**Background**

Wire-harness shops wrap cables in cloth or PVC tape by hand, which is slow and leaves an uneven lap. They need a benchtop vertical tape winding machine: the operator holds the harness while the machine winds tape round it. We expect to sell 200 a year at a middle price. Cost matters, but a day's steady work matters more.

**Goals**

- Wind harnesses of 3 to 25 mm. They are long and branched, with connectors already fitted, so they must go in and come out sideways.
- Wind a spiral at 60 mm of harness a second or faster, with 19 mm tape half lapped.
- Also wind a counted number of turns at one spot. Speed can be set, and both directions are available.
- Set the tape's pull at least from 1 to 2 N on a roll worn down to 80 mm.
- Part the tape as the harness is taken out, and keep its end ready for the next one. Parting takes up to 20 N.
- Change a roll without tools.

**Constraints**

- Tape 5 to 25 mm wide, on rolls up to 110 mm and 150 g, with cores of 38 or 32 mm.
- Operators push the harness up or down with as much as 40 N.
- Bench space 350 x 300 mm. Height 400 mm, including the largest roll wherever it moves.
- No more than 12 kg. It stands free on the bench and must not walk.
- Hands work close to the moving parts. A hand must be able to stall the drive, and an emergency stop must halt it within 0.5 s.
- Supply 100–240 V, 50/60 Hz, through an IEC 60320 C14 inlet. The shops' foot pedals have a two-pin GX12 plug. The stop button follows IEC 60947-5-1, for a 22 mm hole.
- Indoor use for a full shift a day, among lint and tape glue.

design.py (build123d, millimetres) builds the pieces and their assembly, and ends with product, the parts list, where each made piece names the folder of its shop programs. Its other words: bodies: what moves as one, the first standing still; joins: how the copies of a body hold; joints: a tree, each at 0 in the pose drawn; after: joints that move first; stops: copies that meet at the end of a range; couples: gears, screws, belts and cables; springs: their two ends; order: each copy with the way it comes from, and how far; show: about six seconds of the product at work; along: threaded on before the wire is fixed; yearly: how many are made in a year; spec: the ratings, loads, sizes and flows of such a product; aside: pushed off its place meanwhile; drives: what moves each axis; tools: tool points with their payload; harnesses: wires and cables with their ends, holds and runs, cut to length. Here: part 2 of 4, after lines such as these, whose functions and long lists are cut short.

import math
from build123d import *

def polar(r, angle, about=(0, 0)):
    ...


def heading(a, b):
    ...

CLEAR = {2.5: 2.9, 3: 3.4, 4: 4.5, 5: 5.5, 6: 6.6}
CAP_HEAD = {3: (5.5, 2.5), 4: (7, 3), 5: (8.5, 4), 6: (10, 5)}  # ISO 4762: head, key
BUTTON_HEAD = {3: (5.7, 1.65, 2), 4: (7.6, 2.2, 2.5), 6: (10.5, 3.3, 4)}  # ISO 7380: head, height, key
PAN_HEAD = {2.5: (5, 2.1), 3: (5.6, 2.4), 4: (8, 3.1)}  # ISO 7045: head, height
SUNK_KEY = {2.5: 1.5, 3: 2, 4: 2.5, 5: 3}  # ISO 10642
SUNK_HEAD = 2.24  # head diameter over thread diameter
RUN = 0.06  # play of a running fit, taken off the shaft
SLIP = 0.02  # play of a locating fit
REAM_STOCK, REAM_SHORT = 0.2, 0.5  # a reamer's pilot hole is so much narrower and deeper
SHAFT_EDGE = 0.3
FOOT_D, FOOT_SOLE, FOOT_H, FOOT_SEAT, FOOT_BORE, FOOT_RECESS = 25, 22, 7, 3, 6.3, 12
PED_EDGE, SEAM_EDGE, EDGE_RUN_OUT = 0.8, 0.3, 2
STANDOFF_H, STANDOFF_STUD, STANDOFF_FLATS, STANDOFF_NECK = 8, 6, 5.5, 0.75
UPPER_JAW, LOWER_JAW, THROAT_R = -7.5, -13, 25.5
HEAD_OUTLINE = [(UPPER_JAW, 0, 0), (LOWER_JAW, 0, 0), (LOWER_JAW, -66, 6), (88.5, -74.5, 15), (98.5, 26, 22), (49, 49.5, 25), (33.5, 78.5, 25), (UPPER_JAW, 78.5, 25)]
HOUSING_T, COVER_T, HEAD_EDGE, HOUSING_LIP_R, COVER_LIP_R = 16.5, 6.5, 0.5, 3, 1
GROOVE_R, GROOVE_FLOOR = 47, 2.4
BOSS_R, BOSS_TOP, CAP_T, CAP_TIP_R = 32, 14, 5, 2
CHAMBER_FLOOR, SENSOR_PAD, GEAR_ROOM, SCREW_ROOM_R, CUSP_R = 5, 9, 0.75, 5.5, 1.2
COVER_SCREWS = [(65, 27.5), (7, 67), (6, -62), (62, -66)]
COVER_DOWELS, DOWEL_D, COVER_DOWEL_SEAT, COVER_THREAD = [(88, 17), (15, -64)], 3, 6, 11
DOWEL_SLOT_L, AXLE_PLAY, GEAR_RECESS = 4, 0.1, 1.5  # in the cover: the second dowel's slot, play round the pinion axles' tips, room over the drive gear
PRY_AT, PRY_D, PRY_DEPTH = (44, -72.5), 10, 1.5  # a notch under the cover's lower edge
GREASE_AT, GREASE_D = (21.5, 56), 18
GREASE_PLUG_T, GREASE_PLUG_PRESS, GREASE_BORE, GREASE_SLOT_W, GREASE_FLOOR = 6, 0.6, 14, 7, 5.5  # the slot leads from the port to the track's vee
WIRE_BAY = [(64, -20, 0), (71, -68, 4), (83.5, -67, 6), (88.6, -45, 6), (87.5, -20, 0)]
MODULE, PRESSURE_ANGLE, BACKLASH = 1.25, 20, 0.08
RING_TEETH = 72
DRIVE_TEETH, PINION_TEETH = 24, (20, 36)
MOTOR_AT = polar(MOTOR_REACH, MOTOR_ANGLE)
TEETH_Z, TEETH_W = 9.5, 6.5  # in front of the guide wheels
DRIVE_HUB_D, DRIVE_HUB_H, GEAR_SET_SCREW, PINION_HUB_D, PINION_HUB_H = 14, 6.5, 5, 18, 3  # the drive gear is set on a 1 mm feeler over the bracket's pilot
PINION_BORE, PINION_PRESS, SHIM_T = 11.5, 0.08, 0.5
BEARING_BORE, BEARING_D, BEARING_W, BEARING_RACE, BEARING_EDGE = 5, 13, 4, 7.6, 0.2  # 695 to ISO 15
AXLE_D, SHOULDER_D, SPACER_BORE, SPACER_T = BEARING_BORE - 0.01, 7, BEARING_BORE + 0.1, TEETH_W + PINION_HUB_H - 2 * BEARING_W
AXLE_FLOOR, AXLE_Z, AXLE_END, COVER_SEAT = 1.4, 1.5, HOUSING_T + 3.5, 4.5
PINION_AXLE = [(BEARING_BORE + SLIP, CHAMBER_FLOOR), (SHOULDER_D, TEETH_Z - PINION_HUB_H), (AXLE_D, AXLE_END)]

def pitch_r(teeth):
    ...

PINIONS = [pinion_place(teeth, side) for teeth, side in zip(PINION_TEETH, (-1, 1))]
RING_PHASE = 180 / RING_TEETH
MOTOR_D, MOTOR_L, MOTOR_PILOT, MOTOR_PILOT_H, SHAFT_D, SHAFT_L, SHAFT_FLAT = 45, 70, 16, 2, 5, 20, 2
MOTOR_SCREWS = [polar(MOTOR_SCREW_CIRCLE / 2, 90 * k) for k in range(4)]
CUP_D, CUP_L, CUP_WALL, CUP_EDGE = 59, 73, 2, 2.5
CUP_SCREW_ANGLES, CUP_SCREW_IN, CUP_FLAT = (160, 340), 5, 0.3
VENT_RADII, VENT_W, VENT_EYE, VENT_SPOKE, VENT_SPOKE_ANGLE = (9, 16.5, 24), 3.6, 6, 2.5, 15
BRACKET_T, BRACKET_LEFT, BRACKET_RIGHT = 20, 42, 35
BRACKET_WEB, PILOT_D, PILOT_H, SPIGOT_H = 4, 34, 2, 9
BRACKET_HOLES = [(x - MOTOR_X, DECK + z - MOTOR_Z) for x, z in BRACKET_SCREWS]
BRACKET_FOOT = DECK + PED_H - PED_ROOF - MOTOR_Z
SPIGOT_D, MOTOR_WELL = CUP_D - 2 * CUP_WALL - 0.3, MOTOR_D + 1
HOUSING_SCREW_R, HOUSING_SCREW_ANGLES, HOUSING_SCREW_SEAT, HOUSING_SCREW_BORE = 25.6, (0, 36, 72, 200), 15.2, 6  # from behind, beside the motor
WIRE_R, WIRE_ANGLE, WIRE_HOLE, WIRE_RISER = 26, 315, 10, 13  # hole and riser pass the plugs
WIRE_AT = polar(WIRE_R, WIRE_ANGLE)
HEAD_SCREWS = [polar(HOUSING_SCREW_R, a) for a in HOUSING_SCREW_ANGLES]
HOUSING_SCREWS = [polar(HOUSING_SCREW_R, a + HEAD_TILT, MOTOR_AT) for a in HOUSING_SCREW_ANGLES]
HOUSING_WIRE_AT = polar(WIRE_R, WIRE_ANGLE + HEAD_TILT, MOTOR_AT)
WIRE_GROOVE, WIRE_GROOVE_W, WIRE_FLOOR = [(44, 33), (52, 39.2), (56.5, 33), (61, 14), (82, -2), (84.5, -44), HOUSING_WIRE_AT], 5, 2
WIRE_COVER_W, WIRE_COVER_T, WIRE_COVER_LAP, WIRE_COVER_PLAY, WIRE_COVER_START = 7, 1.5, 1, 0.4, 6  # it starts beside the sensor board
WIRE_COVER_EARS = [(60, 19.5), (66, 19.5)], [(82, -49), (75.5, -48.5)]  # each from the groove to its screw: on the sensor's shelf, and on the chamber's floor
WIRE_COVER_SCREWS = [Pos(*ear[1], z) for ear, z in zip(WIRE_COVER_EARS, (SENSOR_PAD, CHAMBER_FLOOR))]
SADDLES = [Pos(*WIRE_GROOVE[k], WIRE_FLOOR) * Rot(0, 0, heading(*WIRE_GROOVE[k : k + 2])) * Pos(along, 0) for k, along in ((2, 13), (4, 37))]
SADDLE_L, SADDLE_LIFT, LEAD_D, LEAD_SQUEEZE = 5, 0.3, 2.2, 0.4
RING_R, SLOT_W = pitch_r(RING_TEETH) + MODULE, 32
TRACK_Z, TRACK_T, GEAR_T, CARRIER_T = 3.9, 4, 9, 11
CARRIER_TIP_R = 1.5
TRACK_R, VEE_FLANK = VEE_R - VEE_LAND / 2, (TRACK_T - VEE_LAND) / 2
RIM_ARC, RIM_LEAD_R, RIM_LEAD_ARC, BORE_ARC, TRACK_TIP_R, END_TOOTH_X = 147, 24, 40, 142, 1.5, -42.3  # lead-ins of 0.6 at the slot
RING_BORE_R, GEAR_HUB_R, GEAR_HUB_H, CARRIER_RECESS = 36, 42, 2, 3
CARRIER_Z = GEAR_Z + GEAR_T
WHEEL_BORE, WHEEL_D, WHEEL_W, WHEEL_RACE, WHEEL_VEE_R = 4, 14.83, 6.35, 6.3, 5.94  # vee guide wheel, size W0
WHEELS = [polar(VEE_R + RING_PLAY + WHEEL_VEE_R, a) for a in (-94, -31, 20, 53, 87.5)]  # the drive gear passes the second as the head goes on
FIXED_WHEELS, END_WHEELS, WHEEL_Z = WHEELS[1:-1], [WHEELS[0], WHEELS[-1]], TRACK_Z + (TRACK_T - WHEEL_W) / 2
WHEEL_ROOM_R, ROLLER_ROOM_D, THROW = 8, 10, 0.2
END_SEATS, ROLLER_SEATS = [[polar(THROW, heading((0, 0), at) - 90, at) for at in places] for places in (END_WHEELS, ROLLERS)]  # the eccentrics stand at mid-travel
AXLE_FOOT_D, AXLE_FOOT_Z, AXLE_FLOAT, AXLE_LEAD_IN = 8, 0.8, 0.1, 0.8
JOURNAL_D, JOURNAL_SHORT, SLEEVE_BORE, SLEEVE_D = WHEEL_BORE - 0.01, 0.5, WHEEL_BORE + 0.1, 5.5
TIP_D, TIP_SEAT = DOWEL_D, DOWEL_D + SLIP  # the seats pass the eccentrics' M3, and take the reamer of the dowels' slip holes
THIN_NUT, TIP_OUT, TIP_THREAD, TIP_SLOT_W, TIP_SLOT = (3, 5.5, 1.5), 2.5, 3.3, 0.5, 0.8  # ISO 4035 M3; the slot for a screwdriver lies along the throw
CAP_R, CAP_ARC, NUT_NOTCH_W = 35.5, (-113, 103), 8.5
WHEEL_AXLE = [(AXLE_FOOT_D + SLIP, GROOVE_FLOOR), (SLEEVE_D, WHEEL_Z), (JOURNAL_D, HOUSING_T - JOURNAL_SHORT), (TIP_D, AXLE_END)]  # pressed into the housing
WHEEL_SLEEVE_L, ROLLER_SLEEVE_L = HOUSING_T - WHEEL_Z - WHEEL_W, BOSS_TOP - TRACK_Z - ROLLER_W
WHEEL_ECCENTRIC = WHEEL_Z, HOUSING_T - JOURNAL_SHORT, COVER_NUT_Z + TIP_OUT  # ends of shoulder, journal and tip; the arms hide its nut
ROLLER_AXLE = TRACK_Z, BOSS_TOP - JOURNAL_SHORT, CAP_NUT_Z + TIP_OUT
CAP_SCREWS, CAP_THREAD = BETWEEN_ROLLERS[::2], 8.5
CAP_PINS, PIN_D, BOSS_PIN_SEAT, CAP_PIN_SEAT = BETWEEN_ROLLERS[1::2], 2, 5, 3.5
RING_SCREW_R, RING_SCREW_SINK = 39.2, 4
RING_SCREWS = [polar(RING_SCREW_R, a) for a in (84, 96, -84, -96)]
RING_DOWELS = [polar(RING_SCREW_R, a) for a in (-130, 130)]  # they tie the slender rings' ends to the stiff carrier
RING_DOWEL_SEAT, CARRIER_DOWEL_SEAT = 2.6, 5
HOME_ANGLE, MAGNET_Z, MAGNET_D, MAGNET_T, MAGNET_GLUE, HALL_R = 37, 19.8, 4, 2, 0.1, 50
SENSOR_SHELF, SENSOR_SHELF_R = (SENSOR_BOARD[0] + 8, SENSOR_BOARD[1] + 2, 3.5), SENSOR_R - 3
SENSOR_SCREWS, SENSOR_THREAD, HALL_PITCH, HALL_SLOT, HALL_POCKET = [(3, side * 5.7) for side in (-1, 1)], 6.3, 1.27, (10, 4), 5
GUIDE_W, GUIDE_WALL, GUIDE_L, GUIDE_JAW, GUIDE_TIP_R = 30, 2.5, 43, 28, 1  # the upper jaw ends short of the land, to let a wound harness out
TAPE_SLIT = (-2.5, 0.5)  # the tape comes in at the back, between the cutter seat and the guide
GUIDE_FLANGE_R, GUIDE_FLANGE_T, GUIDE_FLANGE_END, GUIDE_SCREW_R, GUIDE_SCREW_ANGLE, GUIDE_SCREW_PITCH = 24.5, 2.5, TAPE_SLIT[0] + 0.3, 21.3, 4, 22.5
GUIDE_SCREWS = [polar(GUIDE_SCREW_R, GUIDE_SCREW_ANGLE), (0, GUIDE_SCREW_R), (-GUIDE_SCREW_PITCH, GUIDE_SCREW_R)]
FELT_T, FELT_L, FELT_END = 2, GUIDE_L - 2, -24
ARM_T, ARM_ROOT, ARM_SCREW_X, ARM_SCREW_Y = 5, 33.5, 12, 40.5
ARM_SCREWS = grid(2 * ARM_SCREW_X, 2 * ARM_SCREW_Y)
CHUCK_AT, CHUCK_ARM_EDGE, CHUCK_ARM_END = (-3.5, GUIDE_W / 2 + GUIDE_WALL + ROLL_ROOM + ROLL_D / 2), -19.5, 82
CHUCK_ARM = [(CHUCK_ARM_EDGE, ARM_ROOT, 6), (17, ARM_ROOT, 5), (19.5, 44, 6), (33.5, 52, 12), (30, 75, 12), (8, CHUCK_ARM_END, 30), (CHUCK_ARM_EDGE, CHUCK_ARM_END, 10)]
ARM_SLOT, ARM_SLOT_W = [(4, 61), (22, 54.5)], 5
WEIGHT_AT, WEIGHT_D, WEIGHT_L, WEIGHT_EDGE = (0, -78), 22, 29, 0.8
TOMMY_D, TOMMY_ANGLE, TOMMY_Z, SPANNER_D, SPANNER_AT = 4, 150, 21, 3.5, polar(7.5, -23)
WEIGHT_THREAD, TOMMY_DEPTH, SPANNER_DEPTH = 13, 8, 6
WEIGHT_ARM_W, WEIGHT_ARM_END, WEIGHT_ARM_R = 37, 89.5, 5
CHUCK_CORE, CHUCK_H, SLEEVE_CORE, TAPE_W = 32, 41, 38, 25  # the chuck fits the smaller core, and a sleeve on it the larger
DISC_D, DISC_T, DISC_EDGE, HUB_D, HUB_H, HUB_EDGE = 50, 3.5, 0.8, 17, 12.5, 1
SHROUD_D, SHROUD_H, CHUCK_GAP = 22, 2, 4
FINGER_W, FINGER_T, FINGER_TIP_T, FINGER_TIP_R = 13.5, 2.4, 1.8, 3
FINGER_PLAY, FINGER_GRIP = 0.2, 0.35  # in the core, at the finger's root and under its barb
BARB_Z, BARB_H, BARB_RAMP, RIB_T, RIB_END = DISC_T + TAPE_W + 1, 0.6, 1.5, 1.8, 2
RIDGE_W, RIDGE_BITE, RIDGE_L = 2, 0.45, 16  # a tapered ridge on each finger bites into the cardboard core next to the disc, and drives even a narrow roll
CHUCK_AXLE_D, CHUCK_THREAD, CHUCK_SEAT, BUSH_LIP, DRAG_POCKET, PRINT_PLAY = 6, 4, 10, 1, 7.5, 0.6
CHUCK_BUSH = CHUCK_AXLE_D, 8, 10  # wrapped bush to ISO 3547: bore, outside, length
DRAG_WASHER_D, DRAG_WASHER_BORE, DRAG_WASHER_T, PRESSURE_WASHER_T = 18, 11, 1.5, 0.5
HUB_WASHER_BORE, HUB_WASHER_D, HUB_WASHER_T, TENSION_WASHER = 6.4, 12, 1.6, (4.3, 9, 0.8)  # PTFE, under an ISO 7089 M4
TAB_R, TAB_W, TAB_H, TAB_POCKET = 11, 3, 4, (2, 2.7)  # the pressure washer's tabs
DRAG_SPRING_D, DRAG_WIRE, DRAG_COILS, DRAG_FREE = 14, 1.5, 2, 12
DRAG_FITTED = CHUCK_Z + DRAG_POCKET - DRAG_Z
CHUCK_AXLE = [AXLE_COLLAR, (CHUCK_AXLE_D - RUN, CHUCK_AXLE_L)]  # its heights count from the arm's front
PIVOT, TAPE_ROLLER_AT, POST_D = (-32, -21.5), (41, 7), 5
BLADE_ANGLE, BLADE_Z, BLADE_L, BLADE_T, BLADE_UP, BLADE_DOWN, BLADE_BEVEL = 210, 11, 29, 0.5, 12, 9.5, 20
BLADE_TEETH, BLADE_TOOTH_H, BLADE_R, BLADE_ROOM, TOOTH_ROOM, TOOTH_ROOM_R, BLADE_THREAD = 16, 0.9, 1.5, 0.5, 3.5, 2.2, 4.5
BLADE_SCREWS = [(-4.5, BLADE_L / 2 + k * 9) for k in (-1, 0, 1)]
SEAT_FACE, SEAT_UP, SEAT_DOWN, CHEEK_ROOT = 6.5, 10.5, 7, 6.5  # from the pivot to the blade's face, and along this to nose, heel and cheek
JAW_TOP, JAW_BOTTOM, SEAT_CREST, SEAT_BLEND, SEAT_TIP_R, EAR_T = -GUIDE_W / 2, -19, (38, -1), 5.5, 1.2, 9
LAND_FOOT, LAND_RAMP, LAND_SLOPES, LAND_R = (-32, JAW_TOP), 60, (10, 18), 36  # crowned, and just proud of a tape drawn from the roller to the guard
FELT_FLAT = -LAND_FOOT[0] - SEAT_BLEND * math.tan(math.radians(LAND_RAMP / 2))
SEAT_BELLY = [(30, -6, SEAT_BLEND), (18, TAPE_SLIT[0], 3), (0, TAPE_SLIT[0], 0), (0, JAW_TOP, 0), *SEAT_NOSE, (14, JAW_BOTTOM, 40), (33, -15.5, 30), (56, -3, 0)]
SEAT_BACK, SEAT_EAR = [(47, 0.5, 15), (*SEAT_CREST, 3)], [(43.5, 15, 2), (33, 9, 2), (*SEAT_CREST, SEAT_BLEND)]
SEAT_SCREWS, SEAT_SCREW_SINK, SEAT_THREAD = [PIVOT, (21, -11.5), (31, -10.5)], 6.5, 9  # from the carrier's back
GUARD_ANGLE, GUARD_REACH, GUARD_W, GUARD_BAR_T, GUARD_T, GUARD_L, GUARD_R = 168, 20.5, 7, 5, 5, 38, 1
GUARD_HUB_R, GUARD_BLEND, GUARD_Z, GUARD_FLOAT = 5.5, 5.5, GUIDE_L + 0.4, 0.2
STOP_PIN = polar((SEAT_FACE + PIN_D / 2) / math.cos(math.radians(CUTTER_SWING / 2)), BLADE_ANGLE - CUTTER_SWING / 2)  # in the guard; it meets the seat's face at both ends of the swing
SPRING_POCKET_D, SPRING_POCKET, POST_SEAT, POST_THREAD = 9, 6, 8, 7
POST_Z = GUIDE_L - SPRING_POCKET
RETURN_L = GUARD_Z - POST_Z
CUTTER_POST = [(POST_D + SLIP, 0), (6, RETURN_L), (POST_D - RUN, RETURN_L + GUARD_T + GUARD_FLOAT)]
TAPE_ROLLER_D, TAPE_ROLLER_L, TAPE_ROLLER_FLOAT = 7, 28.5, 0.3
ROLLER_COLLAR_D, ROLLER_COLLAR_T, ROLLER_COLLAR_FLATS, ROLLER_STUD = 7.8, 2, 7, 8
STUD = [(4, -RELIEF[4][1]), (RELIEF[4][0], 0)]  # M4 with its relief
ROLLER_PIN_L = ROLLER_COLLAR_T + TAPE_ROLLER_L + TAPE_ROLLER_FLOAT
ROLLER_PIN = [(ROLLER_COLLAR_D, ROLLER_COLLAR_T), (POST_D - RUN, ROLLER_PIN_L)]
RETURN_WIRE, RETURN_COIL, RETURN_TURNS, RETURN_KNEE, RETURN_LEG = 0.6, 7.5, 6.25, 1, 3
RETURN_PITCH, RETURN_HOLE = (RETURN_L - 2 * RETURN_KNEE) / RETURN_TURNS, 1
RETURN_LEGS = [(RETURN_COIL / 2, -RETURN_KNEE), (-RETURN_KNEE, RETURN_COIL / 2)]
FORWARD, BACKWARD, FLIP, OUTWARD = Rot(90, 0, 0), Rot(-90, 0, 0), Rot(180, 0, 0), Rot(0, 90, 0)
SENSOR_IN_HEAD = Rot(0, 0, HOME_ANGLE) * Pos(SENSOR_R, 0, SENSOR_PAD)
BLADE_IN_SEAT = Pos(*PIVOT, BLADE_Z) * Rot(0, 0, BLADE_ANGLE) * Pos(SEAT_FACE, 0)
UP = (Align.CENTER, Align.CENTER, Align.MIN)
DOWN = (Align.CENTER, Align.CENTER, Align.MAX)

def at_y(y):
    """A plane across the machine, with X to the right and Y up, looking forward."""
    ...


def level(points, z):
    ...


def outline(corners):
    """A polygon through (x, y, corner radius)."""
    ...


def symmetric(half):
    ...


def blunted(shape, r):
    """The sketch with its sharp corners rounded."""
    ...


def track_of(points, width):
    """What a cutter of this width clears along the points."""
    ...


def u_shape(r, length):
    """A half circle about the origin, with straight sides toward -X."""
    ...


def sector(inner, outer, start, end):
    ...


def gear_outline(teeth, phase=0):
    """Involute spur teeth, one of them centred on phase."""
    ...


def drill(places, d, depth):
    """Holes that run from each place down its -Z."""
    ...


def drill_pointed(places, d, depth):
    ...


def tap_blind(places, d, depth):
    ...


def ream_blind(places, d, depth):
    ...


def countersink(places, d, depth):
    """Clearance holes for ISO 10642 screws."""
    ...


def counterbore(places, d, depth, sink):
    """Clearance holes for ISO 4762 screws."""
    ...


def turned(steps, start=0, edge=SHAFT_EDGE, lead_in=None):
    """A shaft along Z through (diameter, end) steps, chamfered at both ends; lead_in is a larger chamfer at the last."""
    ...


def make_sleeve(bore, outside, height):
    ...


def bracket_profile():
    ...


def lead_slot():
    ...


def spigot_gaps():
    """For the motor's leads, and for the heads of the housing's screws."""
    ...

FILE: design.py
def make_motor_bracket():
    rear = -BRACKET_T - SPIGOT_H
    with BuildPart() as bracket:
        extrude(bracket_profile(), BRACKET_T, dir=(0, 0, -1))
        chamfer(bracket.faces().filter_by(Axis.Z).edges(), SEAM_EDGE)
        add(turned([(SPIGOT_D, -BRACKET_T), (PILOT_D - SLIP, PILOT_H)], rear, SEAM_EDGE))  # spigot for the cover, pilot for the housing
        drill([Pos(0, 0, -BRACKET_WEB)], MOTOR_WELL, -rear)
        Hole(MOTOR_PILOT / 2)
        countersink(level(MOTOR_SCREWS, PILOT_H), 3, PILOT_H + BRACKET_WEB)
        drill(level(HEAD_SCREWS, 0), CLEAR[3], BRACKET_T)
        drill(level(HEAD_SCREWS, -HOUSING_SCREW_SEAT), HOUSING_SCREW_BORE, -rear)
        drill([Rot(0, 0, a) * Pos(CUP_D / 2, 0, -BRACKET_T - CUP_SCREW_IN) * OUTWARD for a in CUP_SCREW_ANGLES], 3, 10)  # M3
        # the motor's leads come from behind, the sensor's from the front; both go down the riser
        extrude(Plane.XY.offset(-BRACKET_WEB) * lead_slot(), rear, mode=Mode.SUBTRACT)
        for gap in spigot_gaps():
            extrude(Plane.XY.offset(-BRACKET_T) * gap, -SPIGOT_H, mode=Mode.SUBTRACT)
        drill_pointed(level([WIRE_AT], 0), WIRE_HOLE, BRACKET_T / 2)
        drill_pointed([Pos(WIRE_AT[0], BRACKET_FOOT, -BRACKET_T / 2) * FORWARD], WIRE_RISER, WIRE_AT[1] - BRACKET_FOOT)
        drill(level(BRACKET_HOLES, 0), 5, BRACKET_T)  # M5
    return bracket.part


def make_motor_cover():
    with BuildPart() as cup:
        Cylinder(CUP_D / 2, CUP_L, align=DOWN)
        fillet(cup.edges().group_by(Axis.Z)[0], CUP_EDGE)
        Cylinder(CUP_D / 2 - CUP_WALL, CUP_L - CUP_WALL, align=DOWN, mode=Mode.SUBTRACT)
        with BuildSketch(Plane.XY.offset(-CUP_L)):
            for r in reversed(VENT_RADII):
                Circle(r + VENT_W / 2)
                Circle(r - VENT_W / 2, mode=Mode.SUBTRACT)
            with PolarLocations(CUP_D / 4, 3, start_angle=VENT_SPOKE_ANGLE):
                Rectangle(CUP_D / 2, VENT_SPOKE, mode=Mode.SUBTRACT)
            Circle(VENT_EYE / 2)
        extrude(amount=CUP_WALL, mode=Mode.SUBTRACT)
        with PolarLocations(CUP_D / 2, 2, start_angle=CUP_SCREW_ANGLES[0]):
            Box(2 * CUP_FLAT, CUP_D, CUP_L, align=DOWN, mode=Mode.SUBTRACT)
        drill([Rot(0, 0, a) * Pos(CUP_D / 2, 0, -CUP_SCREW_IN) * OUTWARD for a in CUP_SCREW_ANGLES], CLEAR[3], 2 * CUP_WALL)
    return cup.part


def head_profile(bore_r, lip_r):
    with BuildSketch() as profile:
        add(outline(HEAD_OUTLINE))
        Circle(bore_r, mode=Mode.SUBTRACT)
    return blunted(profile.sketch, lip_r)


def housing_rooms():
    """The pockets round the boss, by the height of their floors; each takes in the deeper ones."""
    rooms = {}
    with BuildSketch() as room:
        # the ring and its guide wheels
        Circle(GROOVE_R)
        with Locations(*FIXED_WHEELS, *END_SEATS):
            Circle(WHEEL_ROOM_R)
        rooms[GROOVE_FLOOR] = blunted(room.sketch, CUSP_R)
        # gear chamber and wire bay
        for at, teeth in zip((*PINIONS, MOTOR_AT), (*PINION_TEETH, DRIVE_TEETH)):
            with Locations(at):
                Circle(pitch_r(teeth) + MODULE + GEAR_ROOM)
        Polygon((0, 0), PINIONS[0], HOUSING_SCREWS[-1], (MOTOR_AT[0], HOUSING_SCREWS[-1][1]), PINIONS[1], align=None)
        with Locations(*HOUSING_SCREWS):
            Circle(SCREW_ROOM_R)
        add(outline(WIRE_BAY))
        add(track_of(WIRE_GROOVE[3:5], WIRE_COVER_W + 2 * WIRE_COVER_PLAY))
        rooms[CHAMBER_FLOOR] = blunted(room.sketch, CUSP_R)
        # shelf for the sensor board, over which the grease port opens on the teeth
        Polygon((0, 0), PINIONS[1], *WIRE_GROOVE[3:0:-1], WHEELS[3], GREASE_AT, WHEELS[4], align=None)
        add(track_of(WIRE_GROOVE[:4], WIRE_GROOVE_W + 2))
        add(track_of([*WIRE_COVER_EARS[0], PINIONS[1]], WIRE_COVER_W + 2 * WIRE_COVER_PLAY))
        with Locations(polar(SENSOR_SHELF_R, HOME_ANGLE)):
            RectangleRounded(*SENSOR_SHELF, rotation=HOME_ANGLE)
        with Locations(GREASE_AT):
            Circle(GREASE_BORE / 2)
        rooms[SENSOR_PAD] = blunted(room.sketch, CUSP_R)
    return rooms


def grease_slot():
    return track_of([GREASE_AT, polar(GROOVE_R, heading((0, 0), GREASE_AT))], GREASE_SLOT_W)


def make_gear_housing():
    top = Plane.XY.offset(HOUSING_T)
    with BuildPart() as housing:
        extrude(head_profile(THROAT_R, HOUSING_LIP_R), HOUSING_T)
        chamfer(housing.edges().group_by(Axis.Z)[0], HEAD_EDGE)
        drill([top.location], 2 * RING_BORE_R, HOUSING_T - BOSS_TOP)
        for floor, room in housing_rooms().items():
            with BuildSketch(top):
                add(room)
                Circle(BOSS_R, mode=Mode.SUBTRACT)  # the boss is the shoe that holds the rollers
            extrude(amount=floor - HOUSING_T, mode=Mode.SUBTRACT)
        # the rollers' pockets, axle seats, and the bore and screws for the motor bracket
        drill(level(ROLLER_SEATS, BOSS_TOP), ROLLER_ROOM_D, BOSS_TOP - GROOVE_FLOOR)
        drill(level(FIXED_WHEELS + END_SEATS + ROLLER_SEATS, GROOVE_FLOOR), AXLE_FOOT_D, GROOVE_FLOOR - AXLE_FOOT_Z)
        ream_blind(level(PINIONS, CHAMBER_FLOOR), BEARING_BORE, CHAMBER_FLOOR - AXLE_FLOOR)
        drill(level([MOTOR_AT], CHAMBER_FLOOR), PILOT_D, CHAMBER_FLOOR)
        drill(level(HOUSING_SCREWS, CHAMBER_FLOOR), 3, CHAMBER_FLOOR)  # M3
        # the sensor's screws, and the way of its wires under the large pinion to the bracket
        tap_blind([SENSOR_IN_HEAD * Pos(*p) for p in SENSOR_SCREWS], 3, SENSOR_THREAD)
        extrude(top * track_of(WIRE_GROOVE, WIRE_GROOVE_W), WIRE_FLOOR - HOUSING_T, mode=Mode.SUBTRACT)
        drill(level([HOUSING_WIRE_AT], CHAMBER_FLOOR), WIRE_HOLE, CHAMBER_FLOOR)
        tap_blind(WIRE_COVER_SCREWS[:1], 3, SENSOR_THREAD)
        drill(WIRE_COVER_SCREWS[1:], 3, CHAMBER_FLOOR)  # M3
        # grease port
        drill(level([GREASE_AT], GREASE_PLUG_T), GREASE_D, GREASE_PLUG_T)
        drill(level([GREASE_AT], SENSOR_PAD), GREASE_BORE, SENSOR_PAD)
        extrude(top * grease_slot(), GREASE_FLOOR - HOUSING_T, mode=Mode.SUBTRACT)
        tap_blind(level(CAP_SCREWS, BOSS_TOP), 2.5, CAP_THREAD)
        ream_blind(level(CAP_PINS, BOSS_TOP), PIN_D, BOSS_PIN_SEAT)
        tap_blind(level(COVER_SCREWS, HOUSING_T), 4, COVER_THREAD)
        ream_blind(level(COVER_DOWELS, HOUSING_T), DOWEL_D, COVER_DOWEL_SEAT)
    return housing.part


def hall_pocket():
    with BuildSketch() as sketch:
        with Locations(polar(HALL_R + 0.5, HOME_ANGLE)):
            SlotOverall(*HALL_SLOT, rotation=HOME_ANGLE + 90)
    return sketch.sketch


def dowel_slot():
    with BuildSketch() as sketch:
        with Locations(COVER_DOWELS[1]):
            SlotOverall(DOWEL_SLOT_L, DOWEL_D + SLIP, rotation=heading(*COVER_DOWELS))
    return sketch.sketch


def make_gear_cover():
    with BuildPart() as cover:
        extrude(head_profile(GROOVE_R, COVER_LIP_R), COVER_T)
        chamfer(cover.edges().group_by(Axis.Z)[-1], HEAD_EDGE)
        chamfer(cover.edges().group_by(Axis.Z)[0], SEAM_EDGE)
        countersink(level(COVER_SCREWS, COVER_T), 4, COVER_T)
        # a hole and a slot locate it on the dowels; it holds the guide wheels' axles in reamed seats, and the pinions' with play
        ream_blind([Pos(*COVER_DOWELS[0]) * FLIP], DOWEL_D + SLIP, COVER_SEAT)
        extrude(dowel_slot(), COVER_SEAT, mode=Mode.SUBTRACT)
        ream_blind([Pos(*p) * FLIP for p in FIXED_WHEELS], TIP_SEAT, COVER_SEAT)
        drill(level(END_SEATS, COVER_T), TIP_SEAT, COVER_T)
        drill([Pos(*p) * FLIP for p in PINIONS], BEARING_BORE + AXLE_PLAY, COVER_SEAT)
        # room for the Hall switch and the motor's shaft and gear, and a notch to prise it off
        extrude(hall_pocket(), HALL_POCKET, mode=Mode.SUBTRACT)
        drill([Pos(*MOTOR_AT) * FLIP], PILOT_D, GEAR_RECESS)
        drill([Pos(*PRY_AT) * FLIP], PRY_D, PRY_DEPTH)
    return cover.part


def hub_rims(gear):
    """The edges of the hub's end, and the bore's mouth in the gear's face."""
    hub, *_, face = gear.faces().filter_by(Axis.Z).sort_by(Axis.Z)
    return [*hub.edges(), face.inner_wires()[0].edge()]


def make_drive_gear():
    with BuildPart() as gear:
        extrude(gear_outline(DRIVE_TEETH), TEETH_W, dir=(0, 0, 1))
        Cylinder(DRIVE_HUB_D / 2, DRIVE_HUB_H, align=DOWN)
        Hole(SHAFT_D / 2)
        chamfer(hub_rims(gear.part), SHAFT_EDGE)
        drill([Pos(DRIVE_HUB_D / 2, 0, -DRIVE_HUB_H / 2) * OUTWARD], 3, DRIVE_HUB_D / 2)  # M3 set screw on the shaft's flat
    return gear.part


def pinion(teeth):
    with BuildPart() as gear:
        extrude(gear_outline(teeth), TEETH_W, dir=(0, 0, 1))
        Cylinder(PINION_HUB_D / 2, PINION_HUB_H, align=DOWN)
        Hole(PINION_BORE / 2)
        drill([Pos(0, 0, TEETH_W), Pos(0, 0, -PINION_HUB_H) * FLIP], BEARING_D - PINION_PRESS, BEARING_W)  # press seats for two 695 bearings
        chamfer(hub_rims(gear.part), SHAFT_EDGE)
    return gear.part


def make_small_pinion():
    return pinion(PINION_TEETH[0])


def make_large_pinion():
    return pinion(PINION_TEETH[1])


def make_pinion_axle():
    return turned(PINION_AXLE, AXLE_Z, lead_in=AXLE_LEAD_IN)


def make_bearing_spacer():
    return make_sleeve(SPACER_BORE, SHOULDER_D, SPACER_T)


def make_wheel_axle():
    return turned(WHEEL_AXLE, AXLE_FOOT_Z, lead_in=AXLE_LEAD_IN)


def eccentric(shoulder, journal, tip):
    """It turns on its foot and its tip; the nut on the tip draws shoulder, bearing and sleeve tight, and so locks it."""
    with BuildPart() as axle:
        add(turned([(AXLE_FOOT_D - SLIP, GROOVE_FLOOR), (TIP_D, tip)], AXLE_FOOT_Z + AXLE_FLOAT))
        with Locations((THROW, 0, GROOVE_FLOOR)):
            Cylinder(SLEEVE_D / 2, shoulder - GROOVE_FLOOR, align=UP)
            Cylinder(JOURNAL_D / 2, journal - GROOVE_FLOOR, align=UP)
        with Locations((0, 0, tip)):
            Box(JOURNAL_D, TIP_SLOT_W, TIP_SLOT, align=DOWN, mode=Mode.SUBTRACT)
    return axle.part


def make_wheel_eccentric():
    return eccentric(*WHEEL_ECCENTRIC)


def make_roller_axle():
    return eccentric(*ROLLER_AXLE)


def make_wheel_sleeve():
    return make_sleeve(SLEEVE_BORE, SLEEVE_D, WHEEL_SLEEVE_L)


def make_roller_sleeve():
    return make_sleeve(SLEEVE_BORE, SLEEVE_D, ROLLER_SLEEVE_L)


def cap_profile():
    return blunted(sector(THROAT_R, CAP_R, *CAP_ARC), CAP_TIP_R)


def nut_notches():
    return [track_of([at, polar(CAP_R, heading((0, 0), at))], NUT_NOTCH_W) for at in ROLLER_SEATS]


def make_shoe_cap():
    """It holds the tips of the rollers' axles; their nuts lie under its face."""
    with BuildPart() as cap:
        extrude(cap_profile(), CAP_T, dir=(0, 0, 1))
        chamfer(cap.faces().filter_by(Axis.Z).edges(), SEAM_EDGE)
        countersink(level(CAP_SCREWS, CAP_T), 2.5, CAP_T)
        ream_blind([Pos(*p) * FLIP for p in CAP_PINS], PIN_D + SLIP, CAP_PIN_SEAT)
        drill(level(ROLLER_SEATS, CAP_T), TIP_SEAT, CAP_T)
        for notch in nut_notches():
            extrude(Plane.XY.offset(CAP_T) * notch, -TIP_OUT, mode=Mode.SUBTRACT)
    return cap.part


def make_wire_cover():
    """A lid over the groove and the hole at its end. Its upper end fills the groove in the sensor's shelf and has its ear on top."""
    inside = WIRE_GROOVE_W - WIRE_COVER_PLAY
    with BuildPart() as cover:
        with BuildSketch(Plane.XY.offset(CHAMBER_FLOOR)):
            add(track_of(WIRE_GROOVE[3:], WIRE_COVER_W))
            add(track_of(WIRE_COVER_EARS[1], WIRE_COVER_W))
            with Locations(HOUSING_WIRE_AT):
                Circle(WIRE_HOLE / 2 + WIRE_COVER_LAP)
        extrude(amount=WIRE_COVER_T)
        extrude(Plane.XY.offset(CHAMBER_FLOOR) * track_of([polar(WIRE_COVER_START, heading(*WIRE_GROOVE[2:4]), WIRE_GROOVE[2]), WIRE_GROOVE[3]], inside), SENSOR_PAD - CHAMBER_FLOOR)
        extrude(Plane.XY.offset(SENSOR_PAD) * track_of(WIRE_COVER_EARS[0], WIRE_COVER_W), WIRE_COVER_T)
        with Locations(*SADDLES), Locations((0, 0, SADDLE_LIFT)):
            Box(SADDLE_L, inside, CHAMBER_FLOOR - WIRE_FLOOR, align=UP)
        with BuildSketch(*[Plane(saddle * OUTWARD) for saddle in SADDLES]):
            SlotOverall(2 * (LEAD_D - LEAD_SQUEEZE), LEAD_D)
        extrude(amount=SADDLE_L / 2, both=True, mode=Mode.SUBTRACT)
        drill([at * Pos(0, 0, WIRE_COVER_T) for at in WIRE_COVER_SCREWS], CLEAR[3], WIRE_COVER_T)
    return cover.part


# ---- Rotor


def ring_profile(outer, inner, tip_r):
    with BuildSketch() as profile:
        Circle(outer)
        Circle(inner, mode=Mode.SUBTRACT)
        Rectangle(outer, SLOT_W, align=(Align.MAX, Align.CENTER), mode=Mode.SUBTRACT)
    return blunted(profile.sketch, tip_r)


def track_rim():
    """Toward both tips it falls away on a tighter arc, so that they run into the wheels without a knock."""
    with BuildSketch() as rim:
        with BuildLine():
            CenterArc((0, 0), TRACK_R, -RIM_ARC, 2 * RIM_ARC)
            leads = [CenterArc(polar(TRACK_R - RIM_LEAD_R, side * RIM_ARC), RIM_LEAD_R, side * RIM_ARC, side * RIM_LEAD_ARC) for side in (-1, 1)]
            Line(*[lead @ 1 for lead in leads])
        make_face()
    return rim.sketch


def track_profile():
    """The bore runs out along its tangents, which lead the tips over the rollers."""
    with BuildSketch() as profile:
        add(track_rim())
        Circle(RING_BORE_R, mode=Mode.SUBTRACT)
        Polygon(polar(RING_BORE_R, BORE_ARC), (RING_BORE_R / math.cos(math.radians(BORE_ARC)), 0), polar(RING_BORE_R, -BORE_ARC), align=None, mode=Mode.SUBTRACT)
        Rectangle(TRACK_R, SLOT_W, align=(Align.MAX, Align.CENTER), mode=Mode.SUBTRACT)
    return blunted(profile.sketch, TRACK_TIP_R)


def make_track_ring():
    with BuildPart() as track:
        extrude(track_rim(), TRACK_T, dir=(0, 0, 1))
        chamfer(track.faces().filter_by(Axis.Z).edges(), VEE_FLANK)
        extrude(track_profile(), TRACK_T, dir=(0, 0, 1), mode=Mode.INTERSECT)
        drill(level(RING_SCREWS, TRACK_T), 3, TRACK_T)  # M3
        ream_blind(level(RING_DOWELS, TRACK_T), DOWEL_D, RING_DOWEL_SEAT)  # blind, so that no dowel can creep out
    return track.part


def gear_ring_blank():
    with BuildSketch() as blank:
        Circle(RING_R)
        Circle(RING_BORE_R, mode=Mode.SUBTRACT)
        Rectangle(RING_R, SLOT_W, align=(Align.MAX, Align.CENTER), mode=Mode.SUBTRACT)
        split(bisect_by=Plane.YZ.offset(END_TOOTH_X))  # the end teeth are topped, so that they find their way back into mesh
    return blank.sketch


def make_gear_ring():
    with BuildPart() as ring:
        with BuildSketch():
            add(gear_outline(RING_TEETH, RING_PHASE))
            add(gear_ring_blank(), mode=Mode.INTERSECT)
        extrude(amount=GEAR_T)
        add(make_sleeve(2 * GEAR_HUB_R, 2 * GROOVE_R, GEAR_HUB_H), mode=Mode.SUBTRACT)  # room for the guide wheels
        drill(level(RING_SCREWS, GEAR_T), CLEAR[3], GEAR_T)
        drill(level(RING_DOWELS, GEAR_T), DOWEL_D + SLIP, GEAR_T)
    return ring.part


def make_carrier():
    with BuildPart() as carrier:
        extrude(ring_profile(RING_R, SLOT_W / 2, CARRIER_TIP_R), CARRIER_T)
        chamfer(carrier.edges().group_by(Axis.Z)[-1], HEAD_EDGE)
        Cylinder(RING_BORE_R, CARRIER_RECESS, align=UP, mode=Mode.SUBTRACT)
        counterbore(level(RING_SCREWS, CARRIER_T), 3, CARRIER_T, RING_SCREW_SINK)
        ream_blind([Pos(*p) * FLIP for p in RING_DOWELS], DOWEL_D + SLIP, CARRIER_DOWEL_SEAT)
        counterbore([Pos(*p) * FLIP for p in SEAT_SCREWS], 3, CARRIER_T, SEAT_SCREW_SINK)
        drill(level(ARM_SCREWS, CARRIER_T), 4, CARRIER_T)  # M4
        drill(level(GUIDE_SCREWS, CARRIER_T), 2.5, CARRIER_T)  # M2.5
        drill([Pos(*polar(RING_R, HOME_ANGLE), MAGNET_Z - CARRIER_Z) * Rot(0, 0, HOME_ANGLE) * OUTWARD], MAGNET_D + MAGNET_GLUE, MAGNET_T + MAGNET_GLUE)
    return carrier.part


def guide_wall():
    with BuildSketch() as wall:
        add(u_shape(GUIDE_W / 2 + GUIDE_WALL, GUIDE_JAW))
        add(u_shape(GUIDE_W / 2, GUIDE_JAW), mode=Mode.SUBTRACT)
        split(bisect_by=at_y(TAPE_SLIT[1]), keep=Keep.BOTTOM)
    return blunted(wall.sketch, GUIDE_TIP_R)


def guide_flange():
    with BuildSketch() as flange:
        add(u_shape(GUIDE_FLANGE_R, GUIDE_JAW))
        add(u_shape(GUIDE_W / 2, GUIDE_JAW), mode=Mode.SUBTRACT)
        split(bisect_by=at_y(GUIDE_FLANGE_END), keep=Keep.BOTTOM)
    return blunted(flange.sketch, GUIDE_TIP_R)


def make_harness_guide():
    """The upper jaw of the trough."""
    with BuildPart() as guide:
        extrude(guide_flange(), GUIDE_FLANGE_T)
        extrude(guide_wall(), GUIDE_L)
        chamfer(guide.edges().group_by(Axis.Z)[-1], HEAD_EDGE)
        chamfer(guide.edges().group_by(Axis.Z)[0], SEAM_EDGE)
        countersink(level(GUIDE_SCREWS, GUIDE_FLANGE_T), 2.5, GUIDE_FLANGE_T)
    return guide.part


def make_felt():
    with BuildPart() as felt:
        with BuildSketch():
            add(sector(GUIDE_W / 2 - FELT_T, GUIDE_W / 2, -90, FELT_END))
            with Locations((-FELT_FLAT, JAW_TOP)):
                Rectangle(FELT_FLAT, FELT_T, align=Align.MIN)
            with Locations((-FELT_FLAT, JAW_TOP + SEAT_BLEND)):  # up the ramp to the land
                add(sector(SEAT_BLEND - FELT_T, SEAT_BLEND, -90 - LAND_RAMP, -90))
        extrude(amount=FELT_L)
    return felt.part


def make_chuck_arm():
    with BuildPart() as arm:
        extrude(outline(CHUCK_ARM), ARM_T)
        chamfer(arm.faces().filter_by(Axis.Z).edges(), SEAM_EDGE)
        extrude(track_of(ARM_SLOT, ARM_SLOT_W), ARM_T, mode=Mode.SUBTRACT)
        countersink(level([p for p in ARM_SCREWS if p[1] > 0], ARM_T), 4, ARM_T)
        countersink([Pos(*CHUCK_AT) * FLIP], CHUCK_THREAD, ARM_T)
    return arm.part


def weight_arm_profile():
    with BuildSketch() as sketch:
        with Locations(Pos(0, WEIGHT_ARM_W / 2 - WEIGHT_ARM_END) * Rot(0, 0, -90)):
            add(u_shape(WEIGHT_ARM_W / 2, WEIGHT_ARM_END - WEIGHT_ARM_W / 2 - ARM_ROOT))
        fillet(sketch.vertices().group_by(Axis.Y)[-1], WEIGHT_ARM_R)
    return sketch.sketch


def make_weight_arm():
    with BuildPart() as arm:
        extrude(weight_arm_profile(), ARM_T)
        chamfer(arm.faces().filter_by(Axis.Z).edges(), SEAM_EDGE)
        countersink(level([p for p in ARM_SCREWS if p[1] < 0], ARM_T), 4, ARM_T)
        countersink([Pos(*WEIGHT_AT) * FLIP], 5, ARM_T)
    return arm.part


def make_counterweight():
    """It balances the ring with a roll that is half used."""
    with BuildPart() as weight:
        add(turned([(WEIGHT_D, WEIGHT_L)], edge=WEIGHT_EDGE))
        tap_blind([FLIP], 5, WEIGHT_THREAD)
        drill([Rot(0, 0, TOMMY_ANGLE) * Pos(WEIGHT_D / 2, 0, TOMMY_Z) * OUTWARD], TOMMY_D, TOMMY_DEPTH)  # for a tommy bar
        drill(level([SPANNER_AT], WEIGHT_L), SPANNER_D, SPANNER_DEPTH)  # for a pin spanner
    return weight.part


def make_tape_chuck():
    """Three ribbed fingers hold the roll's core between their barbs and the disc, and their ridges key it."""
    r, height, boss = CHUCK_CORE / 2, CHUCK_H, DRAG_SPRING_D - 2 * DRAG_WIRE - PRINT_PLAY
    with BuildPart() as finger:
        with BuildSketch(Plane.XZ):
            Polygon((r - FINGER_T, DISC_T), (r - FINGER_PLAY, DISC_T), (r + FINGER_GRIP, BARB_Z), (r + BARB_H, BARB_Z + BARB_RAMP),
                    (r - FINGER_T + FINGER_TIP_T, height), (r - FINGER_T, height), align=None)
        revolve(axis=Axis.Z)
        with BuildSketch(Plane.YZ):
            RectangleRounded(FINGER_W, 2 * height + 1, FINGER_TIP_R)
        extrude(amount=-DISC_D, mode=Mode.INTERSECT)
        with BuildSketch(Plane.XY.offset(DISC_T)):
            with Locations((RIDGE_W / 2 - r - RIDGE_BITE, 0)):
                RegularPolygon(RIDGE_W / 2, 4)
        extrude(amount=RIDGE_L, dir=Vector(RIDGE_BITE, 0, RIDGE_L).normalized())
        edge = math.sqrt((r - FINGER_T / 2) ** 2 - (FINGER_W / 2) ** 2)
        with BuildSketch(*[Plane.XZ.offset(side * (FINGER_W - RIB_T) / 2) for side in (-1, 1)]):
            Polygon((-edge, DISC_T), (-HUB_D / 2, DISC_T), (RIB_END - edge, BARB_Z - RIB_END), (-edge, BARB_Z - RIB_END), align=None)
        extrude(amount=RIB_T / 2, both=True)
    with BuildPart() as body:
        Cylinder(DISC_D / 2, DISC_T, align=UP)
        fillet(body.edges().filter_by(GeomType.CIRCLE), DISC_EDGE)
        Cylinder(HUB_D / 2, HUB_H, align=UP)
        fillet(body.edges().group_by(Axis.Z)[-1], HUB_EDGE)
        with PolarLocations(0, 3, start_angle=180):
            add(finger.part)
        with Locations(FLIP):  # the shroud keeps tape out of the drag brake
            add(make_sleeve(DRAG_WASHER_D + PRINT_PLAY, SHROUD_D, SHROUD_H))
            Box(SHROUD_D, TAB_W + PRINT_PLAY, SHROUD_H, align=UP, mode=Mode.SUBTRACT)
        with PolarLocations(TAB_R - PRESSURE_WASHER_T / 2, 2):  # for the pressure washer's tabs
            Box(TAB_POCKET[0], TAB_W + PRINT_PLAY, TAB_POCKET[1], align=UP, mode=Mode.SUBTRACT)
        Cylinder(boss / 2, BUSH_LIP, align=DOWN)
        Hole((CHUCK_AXLE_D + PRINT_PLAY) / 2)
        drill_pointed([Pos(0, 0, CHUCK_SEAT)], *CHUCK_BUSH[1:])  # the bush is shut in between this lip and the hub washer
        drill([Pos(0, 0, HUB_H)], HUB_WASHER_D + PRINT_PLAY, HUB_H - CHUCK_SEAT)
        add(make_sleeve(boss, DRAG_SPRING_D + PRINT_PLAY, DRAG_POCKET), mode=Mode.SUBTRACT)
    return body.part


def make_core_sleeve():
    """It fits the larger core to the chuck: its ridges bite into the core, and its grooves take the chuck's ridges."""
    with BuildPart() as ridge:
        with BuildSketch():
            with Locations((SLEEVE_CORE / 2 + RIDGE_BITE - RIDGE_W / 2, 0)):
                RegularPolygon(RIDGE_W / 2, 4)
        extrude(amount=RIDGE_L, dir=Vector(-RIDGE_BITE, 0, RIDGE_L).normalized())
    with BuildPart() as sleeve:
        add(make_sleeve(CHUCK_CORE, SLEEVE_CORE - 2 * FINGER_PLAY, TAPE_W))
        chamfer(sleeve.edges().filter_by(GeomType.CIRCLE), SHAFT_EDGE)
        with PolarLocations(0, 3):
            add(ridge.part)
        with BuildSketch():
            with PolarLocations(CHUCK_CORE / 2 + RIDGE_BITE + FINGER_PLAY - RIDGE_W / 2, 3):
                RegularPolygon(RIDGE_W / 2, 4)
        extrude(amount=TAPE_W, mode=Mode.SUBTRACT)
    return sleeve.part


def make_chuck_axle():
    """It stands fast on the arm; the screw in its free end sets the drag spring."""
    with BuildPart() as axle:
        add(turned(CHUCK_AXLE))
        Hole(CHUCK_THREAD / 2)  # M4
    return axle.part


def make_drag_washer():
    """The brake's lining, bonded to the arm."""
    return make_sleeve(DRAG_WASHER_BORE, DRAG_WASHER_D, DRAG_WASHER_T)


def make_pressure_washer():
    """Its tabs stand in the chuck's slots, so that it turns with the chuck and rubs on the lining."""
    t = PRESSURE_WASHER_T
    with BuildPart() as washer:
        Cylinder(DRAG_WASHER_D / 2, t, align=UP)
        with BuildSketch(Plane.XZ):
            add(symmetric([(TAB_R, 0, 2 * t), (TAB_R, TAB_H, 0)]))
            add(symmetric([(TAB_R - t, t, t), (TAB_R - t, TAB_H, 0)]), mode=Mode.SUBTRACT)
        extrude(amount=TAB_W / 2, both=True)
        Hole(DRAG_WASHER_BORE / 2)
    return washer.part


def make_drag_spring():
    return make_sleeve(DRAG_SPRING_D - 2 * DRAG_WIRE, DRAG_SPRING_D, DRAG_FITTED)


# ---- Cutter


def make_cutter_post():
    """Pressed into the seat; its collar is the spring's mandrel and holds the guard off the seat."""
    with BuildPart() as post:
        add(turned(CUTTER_POST, -POST_SEAT))
        tap_blind([Pos(0, 0, CUTTER_POST[-1][1])], 3, POST_THREAD)
    return post.part


def collar_hexagon():
    with BuildSketch() as sketch:
        RegularPolygon(ROLLER_COLLAR_FLATS / 2, 6, major_radius=False)
    return sketch.sketch

def make_roller_pin():
    with BuildPart() as pin:
        add(turned(STUD + ROLLER_PIN, -ROLLER_STUD))
        extrude(collar_hexagon(), ROLLER_PIN_L, both=True, mode=Mode.INTERSECT)
        tap_blind([Pos(0, 0, ROLLER_PIN_L)], 3, POST_THREAD)
    return pin.part


def make_tape_roller():
    with BuildPart() as roller:
        add(turned([(TAPE_ROLLER_D, TAPE_ROLLER_L)]))  # knurled between its ends
        Hole(POST_D / 2)
    return roller.part


def seat_profile(back):
    with BuildSketch() as sketch:
        add(outline(SEAT_BELLY + back))
        Circle(GUIDE_W / 2, mode=Mode.SUBTRACT)
    return blunted(sketch.sketch, SEAT_TIP_R)


def blade_holes():
    return [BLADE_IN_SEAT * Pos(0, *p) * OUTWARD for p in BLADE_SCREWS]


def tooth_room():
    """Behind the blade's edge, so that its teeth stand free."""
    with BuildSketch(Plane(BLADE_IN_SEAT * OUTWARD)) as sketch:
        with Locations((-BLADE_L / 2, -SEAT_UP)):
            RectangleRounded(BLADE_L + 2 * BLADE_ROOM, SEAT_UP, TOOTH_ROOM_R, align=(Align.CENTER, Align.MAX))
    return sketch.sketch


def make_cutter_seat():
    """The lower jaw of the trough. The tape runs from the roller on its ear straight through the slit to the harness, glue side down."""
    with BuildPart() as seat:
        extrude(seat_profile(SEAT_EAR), EAR_T)
        extrude(seat_profile(SEAT_BACK), GUIDE_L)
        ends = seat.edges().group_by(Axis.Z)
        chamfer(ends[0] + ends[-1], SEAM_EDGE)
        with Locations(BLADE_IN_SEAT * Pos(0, 0, BLADE_L / 2)):  # the blade's face, between the cheeks
            Box(SEAT_FACE, 4 * SEAT_UP, BLADE_L + 2 * BLADE_ROOM, align=(Align.MIN, Align.CENTER, Align.CENTER), mode=Mode.SUBTRACT)
        extrude(tooth_room(), -TOOTH_ROOM, mode=Mode.SUBTRACT)
        tap_blind(blade_holes(), 2.5, BLADE_THREAD)
        # the spring's pocket, with the seats of its leg and of the post
        drill(level([PIVOT], GUIDE_L), SPRING_POCKET_D, SPRING_POCKET)
        drill([Pos(*PIVOT, POST_Z) * Pos(*RETURN_LEGS[0])], RETURN_HOLE, RETURN_LEG + REAM_SHORT)
        ream_blind(level([PIVOT], POST_Z), POST_D, POST_SEAT + REAM_SHORT)
        tap_blind([Pos(*p) * FLIP for p in SEAT_SCREWS], 3, SEAT_THREAD)
        drill(level([TAPE_ROLLER_AT], EAR_T), 4, EAR_T)  # M4
    return seat.part


def blade_profile():
    """X runs along the toothed edge."""
    teeth = [(-BLADE_L * k / (2 * BLADE_TEETH), -BLADE_UP + (0 if k % 2 else BLADE_TOOTH_H), 0) for k in range(2 * BLADE_TEETH + 1)]
    with BuildSketch() as sketch:
        add(outline([(0, BLADE_DOWN, BLADE_R), (-BLADE_L, BLADE_DOWN, BLADE_R), *reversed(teeth)]))
        with Locations(*[(-z, y) for y, z in BLADE_SCREWS]):
            Circle(CLEAR[2.5] / 2, mode=Mode.SUBTRACT)
    return sketch.sketch


def make_blade():
    with BuildPart() as blade:
        extrude(blade_profile(), BLADE_T)
        split(bisect_by=Plane((0, -BLADE_UP, 0)).rotated((BLADE_BEVEL, 0, 0)), keep=Keep.BOTTOM)
    return blade.part


def guard_bar():
    with BuildSketch() as sketch:
        with Locations(polar(GUARD_REACH - GUARD_BAR_T / 2, GUARD_ANGLE)):
            RectangleRounded(GUARD_BAR_T, GUARD_W, GUARD_R, rotation=GUARD_ANGLE)
    return sketch.sketch


def guard_arm():
    with BuildSketch() as sketch:
        Circle(GUARD_HUB_R)
        RectangleRounded(GUARD_REACH, GUARD_W, GUARD_R, rotation=GUARD_ANGLE, align=(Align.MIN, Align.CENTER))
        fillet(sketch.vertices().sort_by_distance(polar(GUARD_HUB_R, GUARD_ANGLE))[:2], GUARD_BLEND)
    return sketch.sketch


def make_blade_guard():
    """An arm that swings on the post, with a bar that reaches back in front of the blade's teeth."""
    with BuildPart() as guard:
        extrude(guard_arm(), GUARD_T)
        extrude(Plane.XY.offset(GUARD_T) * guard_bar(), -GUARD_L)
        ends = guard.edges().group_by(Axis.Z)
        chamfer(ends[0] + ends[-1], SEAM_EDGE)
        for at, d in (((0, 0), POST_D), (STOP_PIN, PIN_D + SLIP), (RETURN_LEGS[1], RETURN_HOLE)):
            drill(level([at], GUARD_T), d, GUARD_T)
    return guard.part


def make_return_spring():
    """A right-hand torsion spring, which the guard winds tighter, with a leg bent along the axis at each end."""
    with BuildPart() as spring:
        with BuildLine() as wire:
            coil = Helix(RETURN_PITCH, RETURN_PITCH * RETURN_TURNS, RETURN_COIL / 2, (0, 0, RETURN_KNEE))
            for end, side, z in ((0, 1, 0), (1, -1, RETURN_L)):
                knee = TangentArc(coil @ end, (*RETURN_LEGS[end], z), tangent=-side * (coil % end))
                Line(knee @ 1, knee @ 1 - (0, 0, side * RETURN_LEG))
        with BuildSketch(Plane((*RETURN_LEGS[0], -RETURN_LEG))):
            Circle(RETURN_WIRE / 2)
        sweep(path=wire.wire())
    return spring.part


# ---- Bought parts


def shank(d, length):
    add(turned([(d, 0)], -length, 0.1 * d))


def hex_socket(key, top, depth):
    with BuildSketch(Plane.XY.offset(top)) as socket:
        RegularPolygon(key / 2, 6, major_radius=False)
    extrude(socket.sketch, -depth, mode=Mode.SUBTRACT)


def make_cap_screw(d, length):
    head, key = CAP_HEAD[d]
    with BuildPart() as screw:
        Cylinder(head / 2, d, align=UP)
        chamfer(screw.edges().group_by(Axis.Z)[-1], 0.09 * d)
        shank(d, length)
        hex_socket(key, d, 0.55 * d)
    return screw.part


def make_button_screw(d, length):
    head, height, key = BUTTON_HEAD[d]
    with BuildPart() as screw:
        Cylinder(head / 2, height, align=UP)
        fillet(screw.edges().group_by(Axis.Z)[-1], 0.85 * height)
        shank(d, length)
        hex_socket(key, height, 0.6 * height)
    return screw.part


def make_pan_screw(d, length):
    head, height = PAN_HEAD[d]
    with BuildPart() as screw:
        Cylinder(head / 2, height, align=UP)
        fillet(screw.edges().group_by(Axis.Z)[-1], 0.5 * height)
        shank(d, length)
        with Locations(Pos(0, 0, height), Pos(0, 0, height) * Rot(0, 0, 90)):
            Box(0.5 * head, 0.12 * head, 0.55 * height, align=DOWN, mode=Mode.SUBTRACT)
    return screw.part


def make_sunk_screw(d, length):
    with BuildPart() as screw:
        Cone(d / 2, SUNK_HEAD * d / 2, (SUNK_HEAD - 1) * d / 2, align=DOWN)
        shank(d, length)
        hex_socket(SUNK_KEY[d], 0, 0.44 * d)
    return screw.part


def make_set_screw(length):
    with BuildPart() as screw:
        shank(3, length)
        hex_socket(1.5, 0, 1.6)
    return screw.part


def make_nut(d, flats, height):
    with BuildPart() as nut:
        with BuildSketch():
            RegularPolygon(flats / 2, 6, major_radius=False)
            Circle(d / 2, mode=Mode.SUBTRACT)
        extrude(amount=height)
    return nut.part


def make_dowel(d, length):
    return turned([(d, length)], edge=0.1 * d)


def make_bush(bore, outside, length):
    with BuildPart() as bush:
        Cylinder(outside / 2, length, align=UP)
        chamfer(bush.edges().filter_by(GeomType.CIRCLE), 0.6, 0.22, reference=bush.faces().filter_by(GeomType.CYLINDER)[0])
        Hole(bore / 2)
        chamfer(bush.edges().filter_by(GeomType.CIRCLE).group_by(SortBy.RADIUS)[0], 0.2)
        Box(0.16, outside, length, align=(Align.CENTER, Align.MAX, Align.MIN), mode=Mode.SUBTRACT)  # the strip's joint
    return bush.part


def make_standoff():
    with BuildPart() as standoff:
        with BuildSketch():
            RegularPolygon(STANDOFF_FLATS / 2, 6, major_radius=False, rotation=30)
        extrude(amount=STANDOFF_H)
        add(turned([(STANDOFF_FLATS + 1, STANDOFF_H)], edge=0.45), mode=Mode.INTERSECT)
        Cylinder(2.35 / 2, STANDOFF_NECK, align=DOWN)  # undercut
        with Locations((0, 0, -STANDOFF_NECK)):
            Cylinder(3 / 2, STANDOFF_STUD - STANDOFF_NECK, align=DOWN)
        chamfer(standoff.edges().group_by(Axis.Z)[0], SHAFT_EDGE)
        drill([Pos(0, 0, STANDOFF_H)], 3, STANDOFF_STUD)
    return standoff.part


def make_bearing_inner(bore, race, width):
    with BuildPart() as ring:
        add(make_sleeve(bore, race, width))
        chamfer(ring.edges().filter_by(GeomType.CIRCLE).group_by(SortBy.RADIUS)[0], BEARING_EDGE)
    return ring.part


def make_bearing_outer(race, outside, width):
    with BuildPart() as ring:
        add(make_sleeve(race + RUN, outside, width))
        chamfer(ring.edges().filter_by(GeomType.CIRCLE).group_by(SortBy.RADIUS)[-1], BEARING_EDGE)
        drill([Pos(0, 0, width), FLIP], 0.85 * outside, 0.3)  # the shields lie back
    return ring.part


def make_guide_wheel():
    depth = WHEEL_D / 2 - WHEEL_VEE_R
    with BuildPart() as wheel:
        add(make_bearing_outer(WHEEL_RACE, WHEEL_D, WHEEL_W))
        with BuildSketch(Plane.XZ):
            with Locations((WHEEL_VEE_R + 2 * depth, WHEEL_W / 2)):
                RegularPolygon(2 * depth, 4)
        revolve(axis=Axis.Z, mode=Mode.SUBTRACT)
    return wheel.part


def make_foot():
    with BuildPart() as foot:
        Cone(FOOT_SOLE / 2, FOOT_D / 2, FOOT_H, align=UP)
        fillet(foot.edges().group_by(Axis.Z)[0], 1)
        Hole(FOOT_BORE / 2)
        drill([FLIP], FOOT_RECESS, FOOT_H - FOOT_SEAT)
    return foot.part
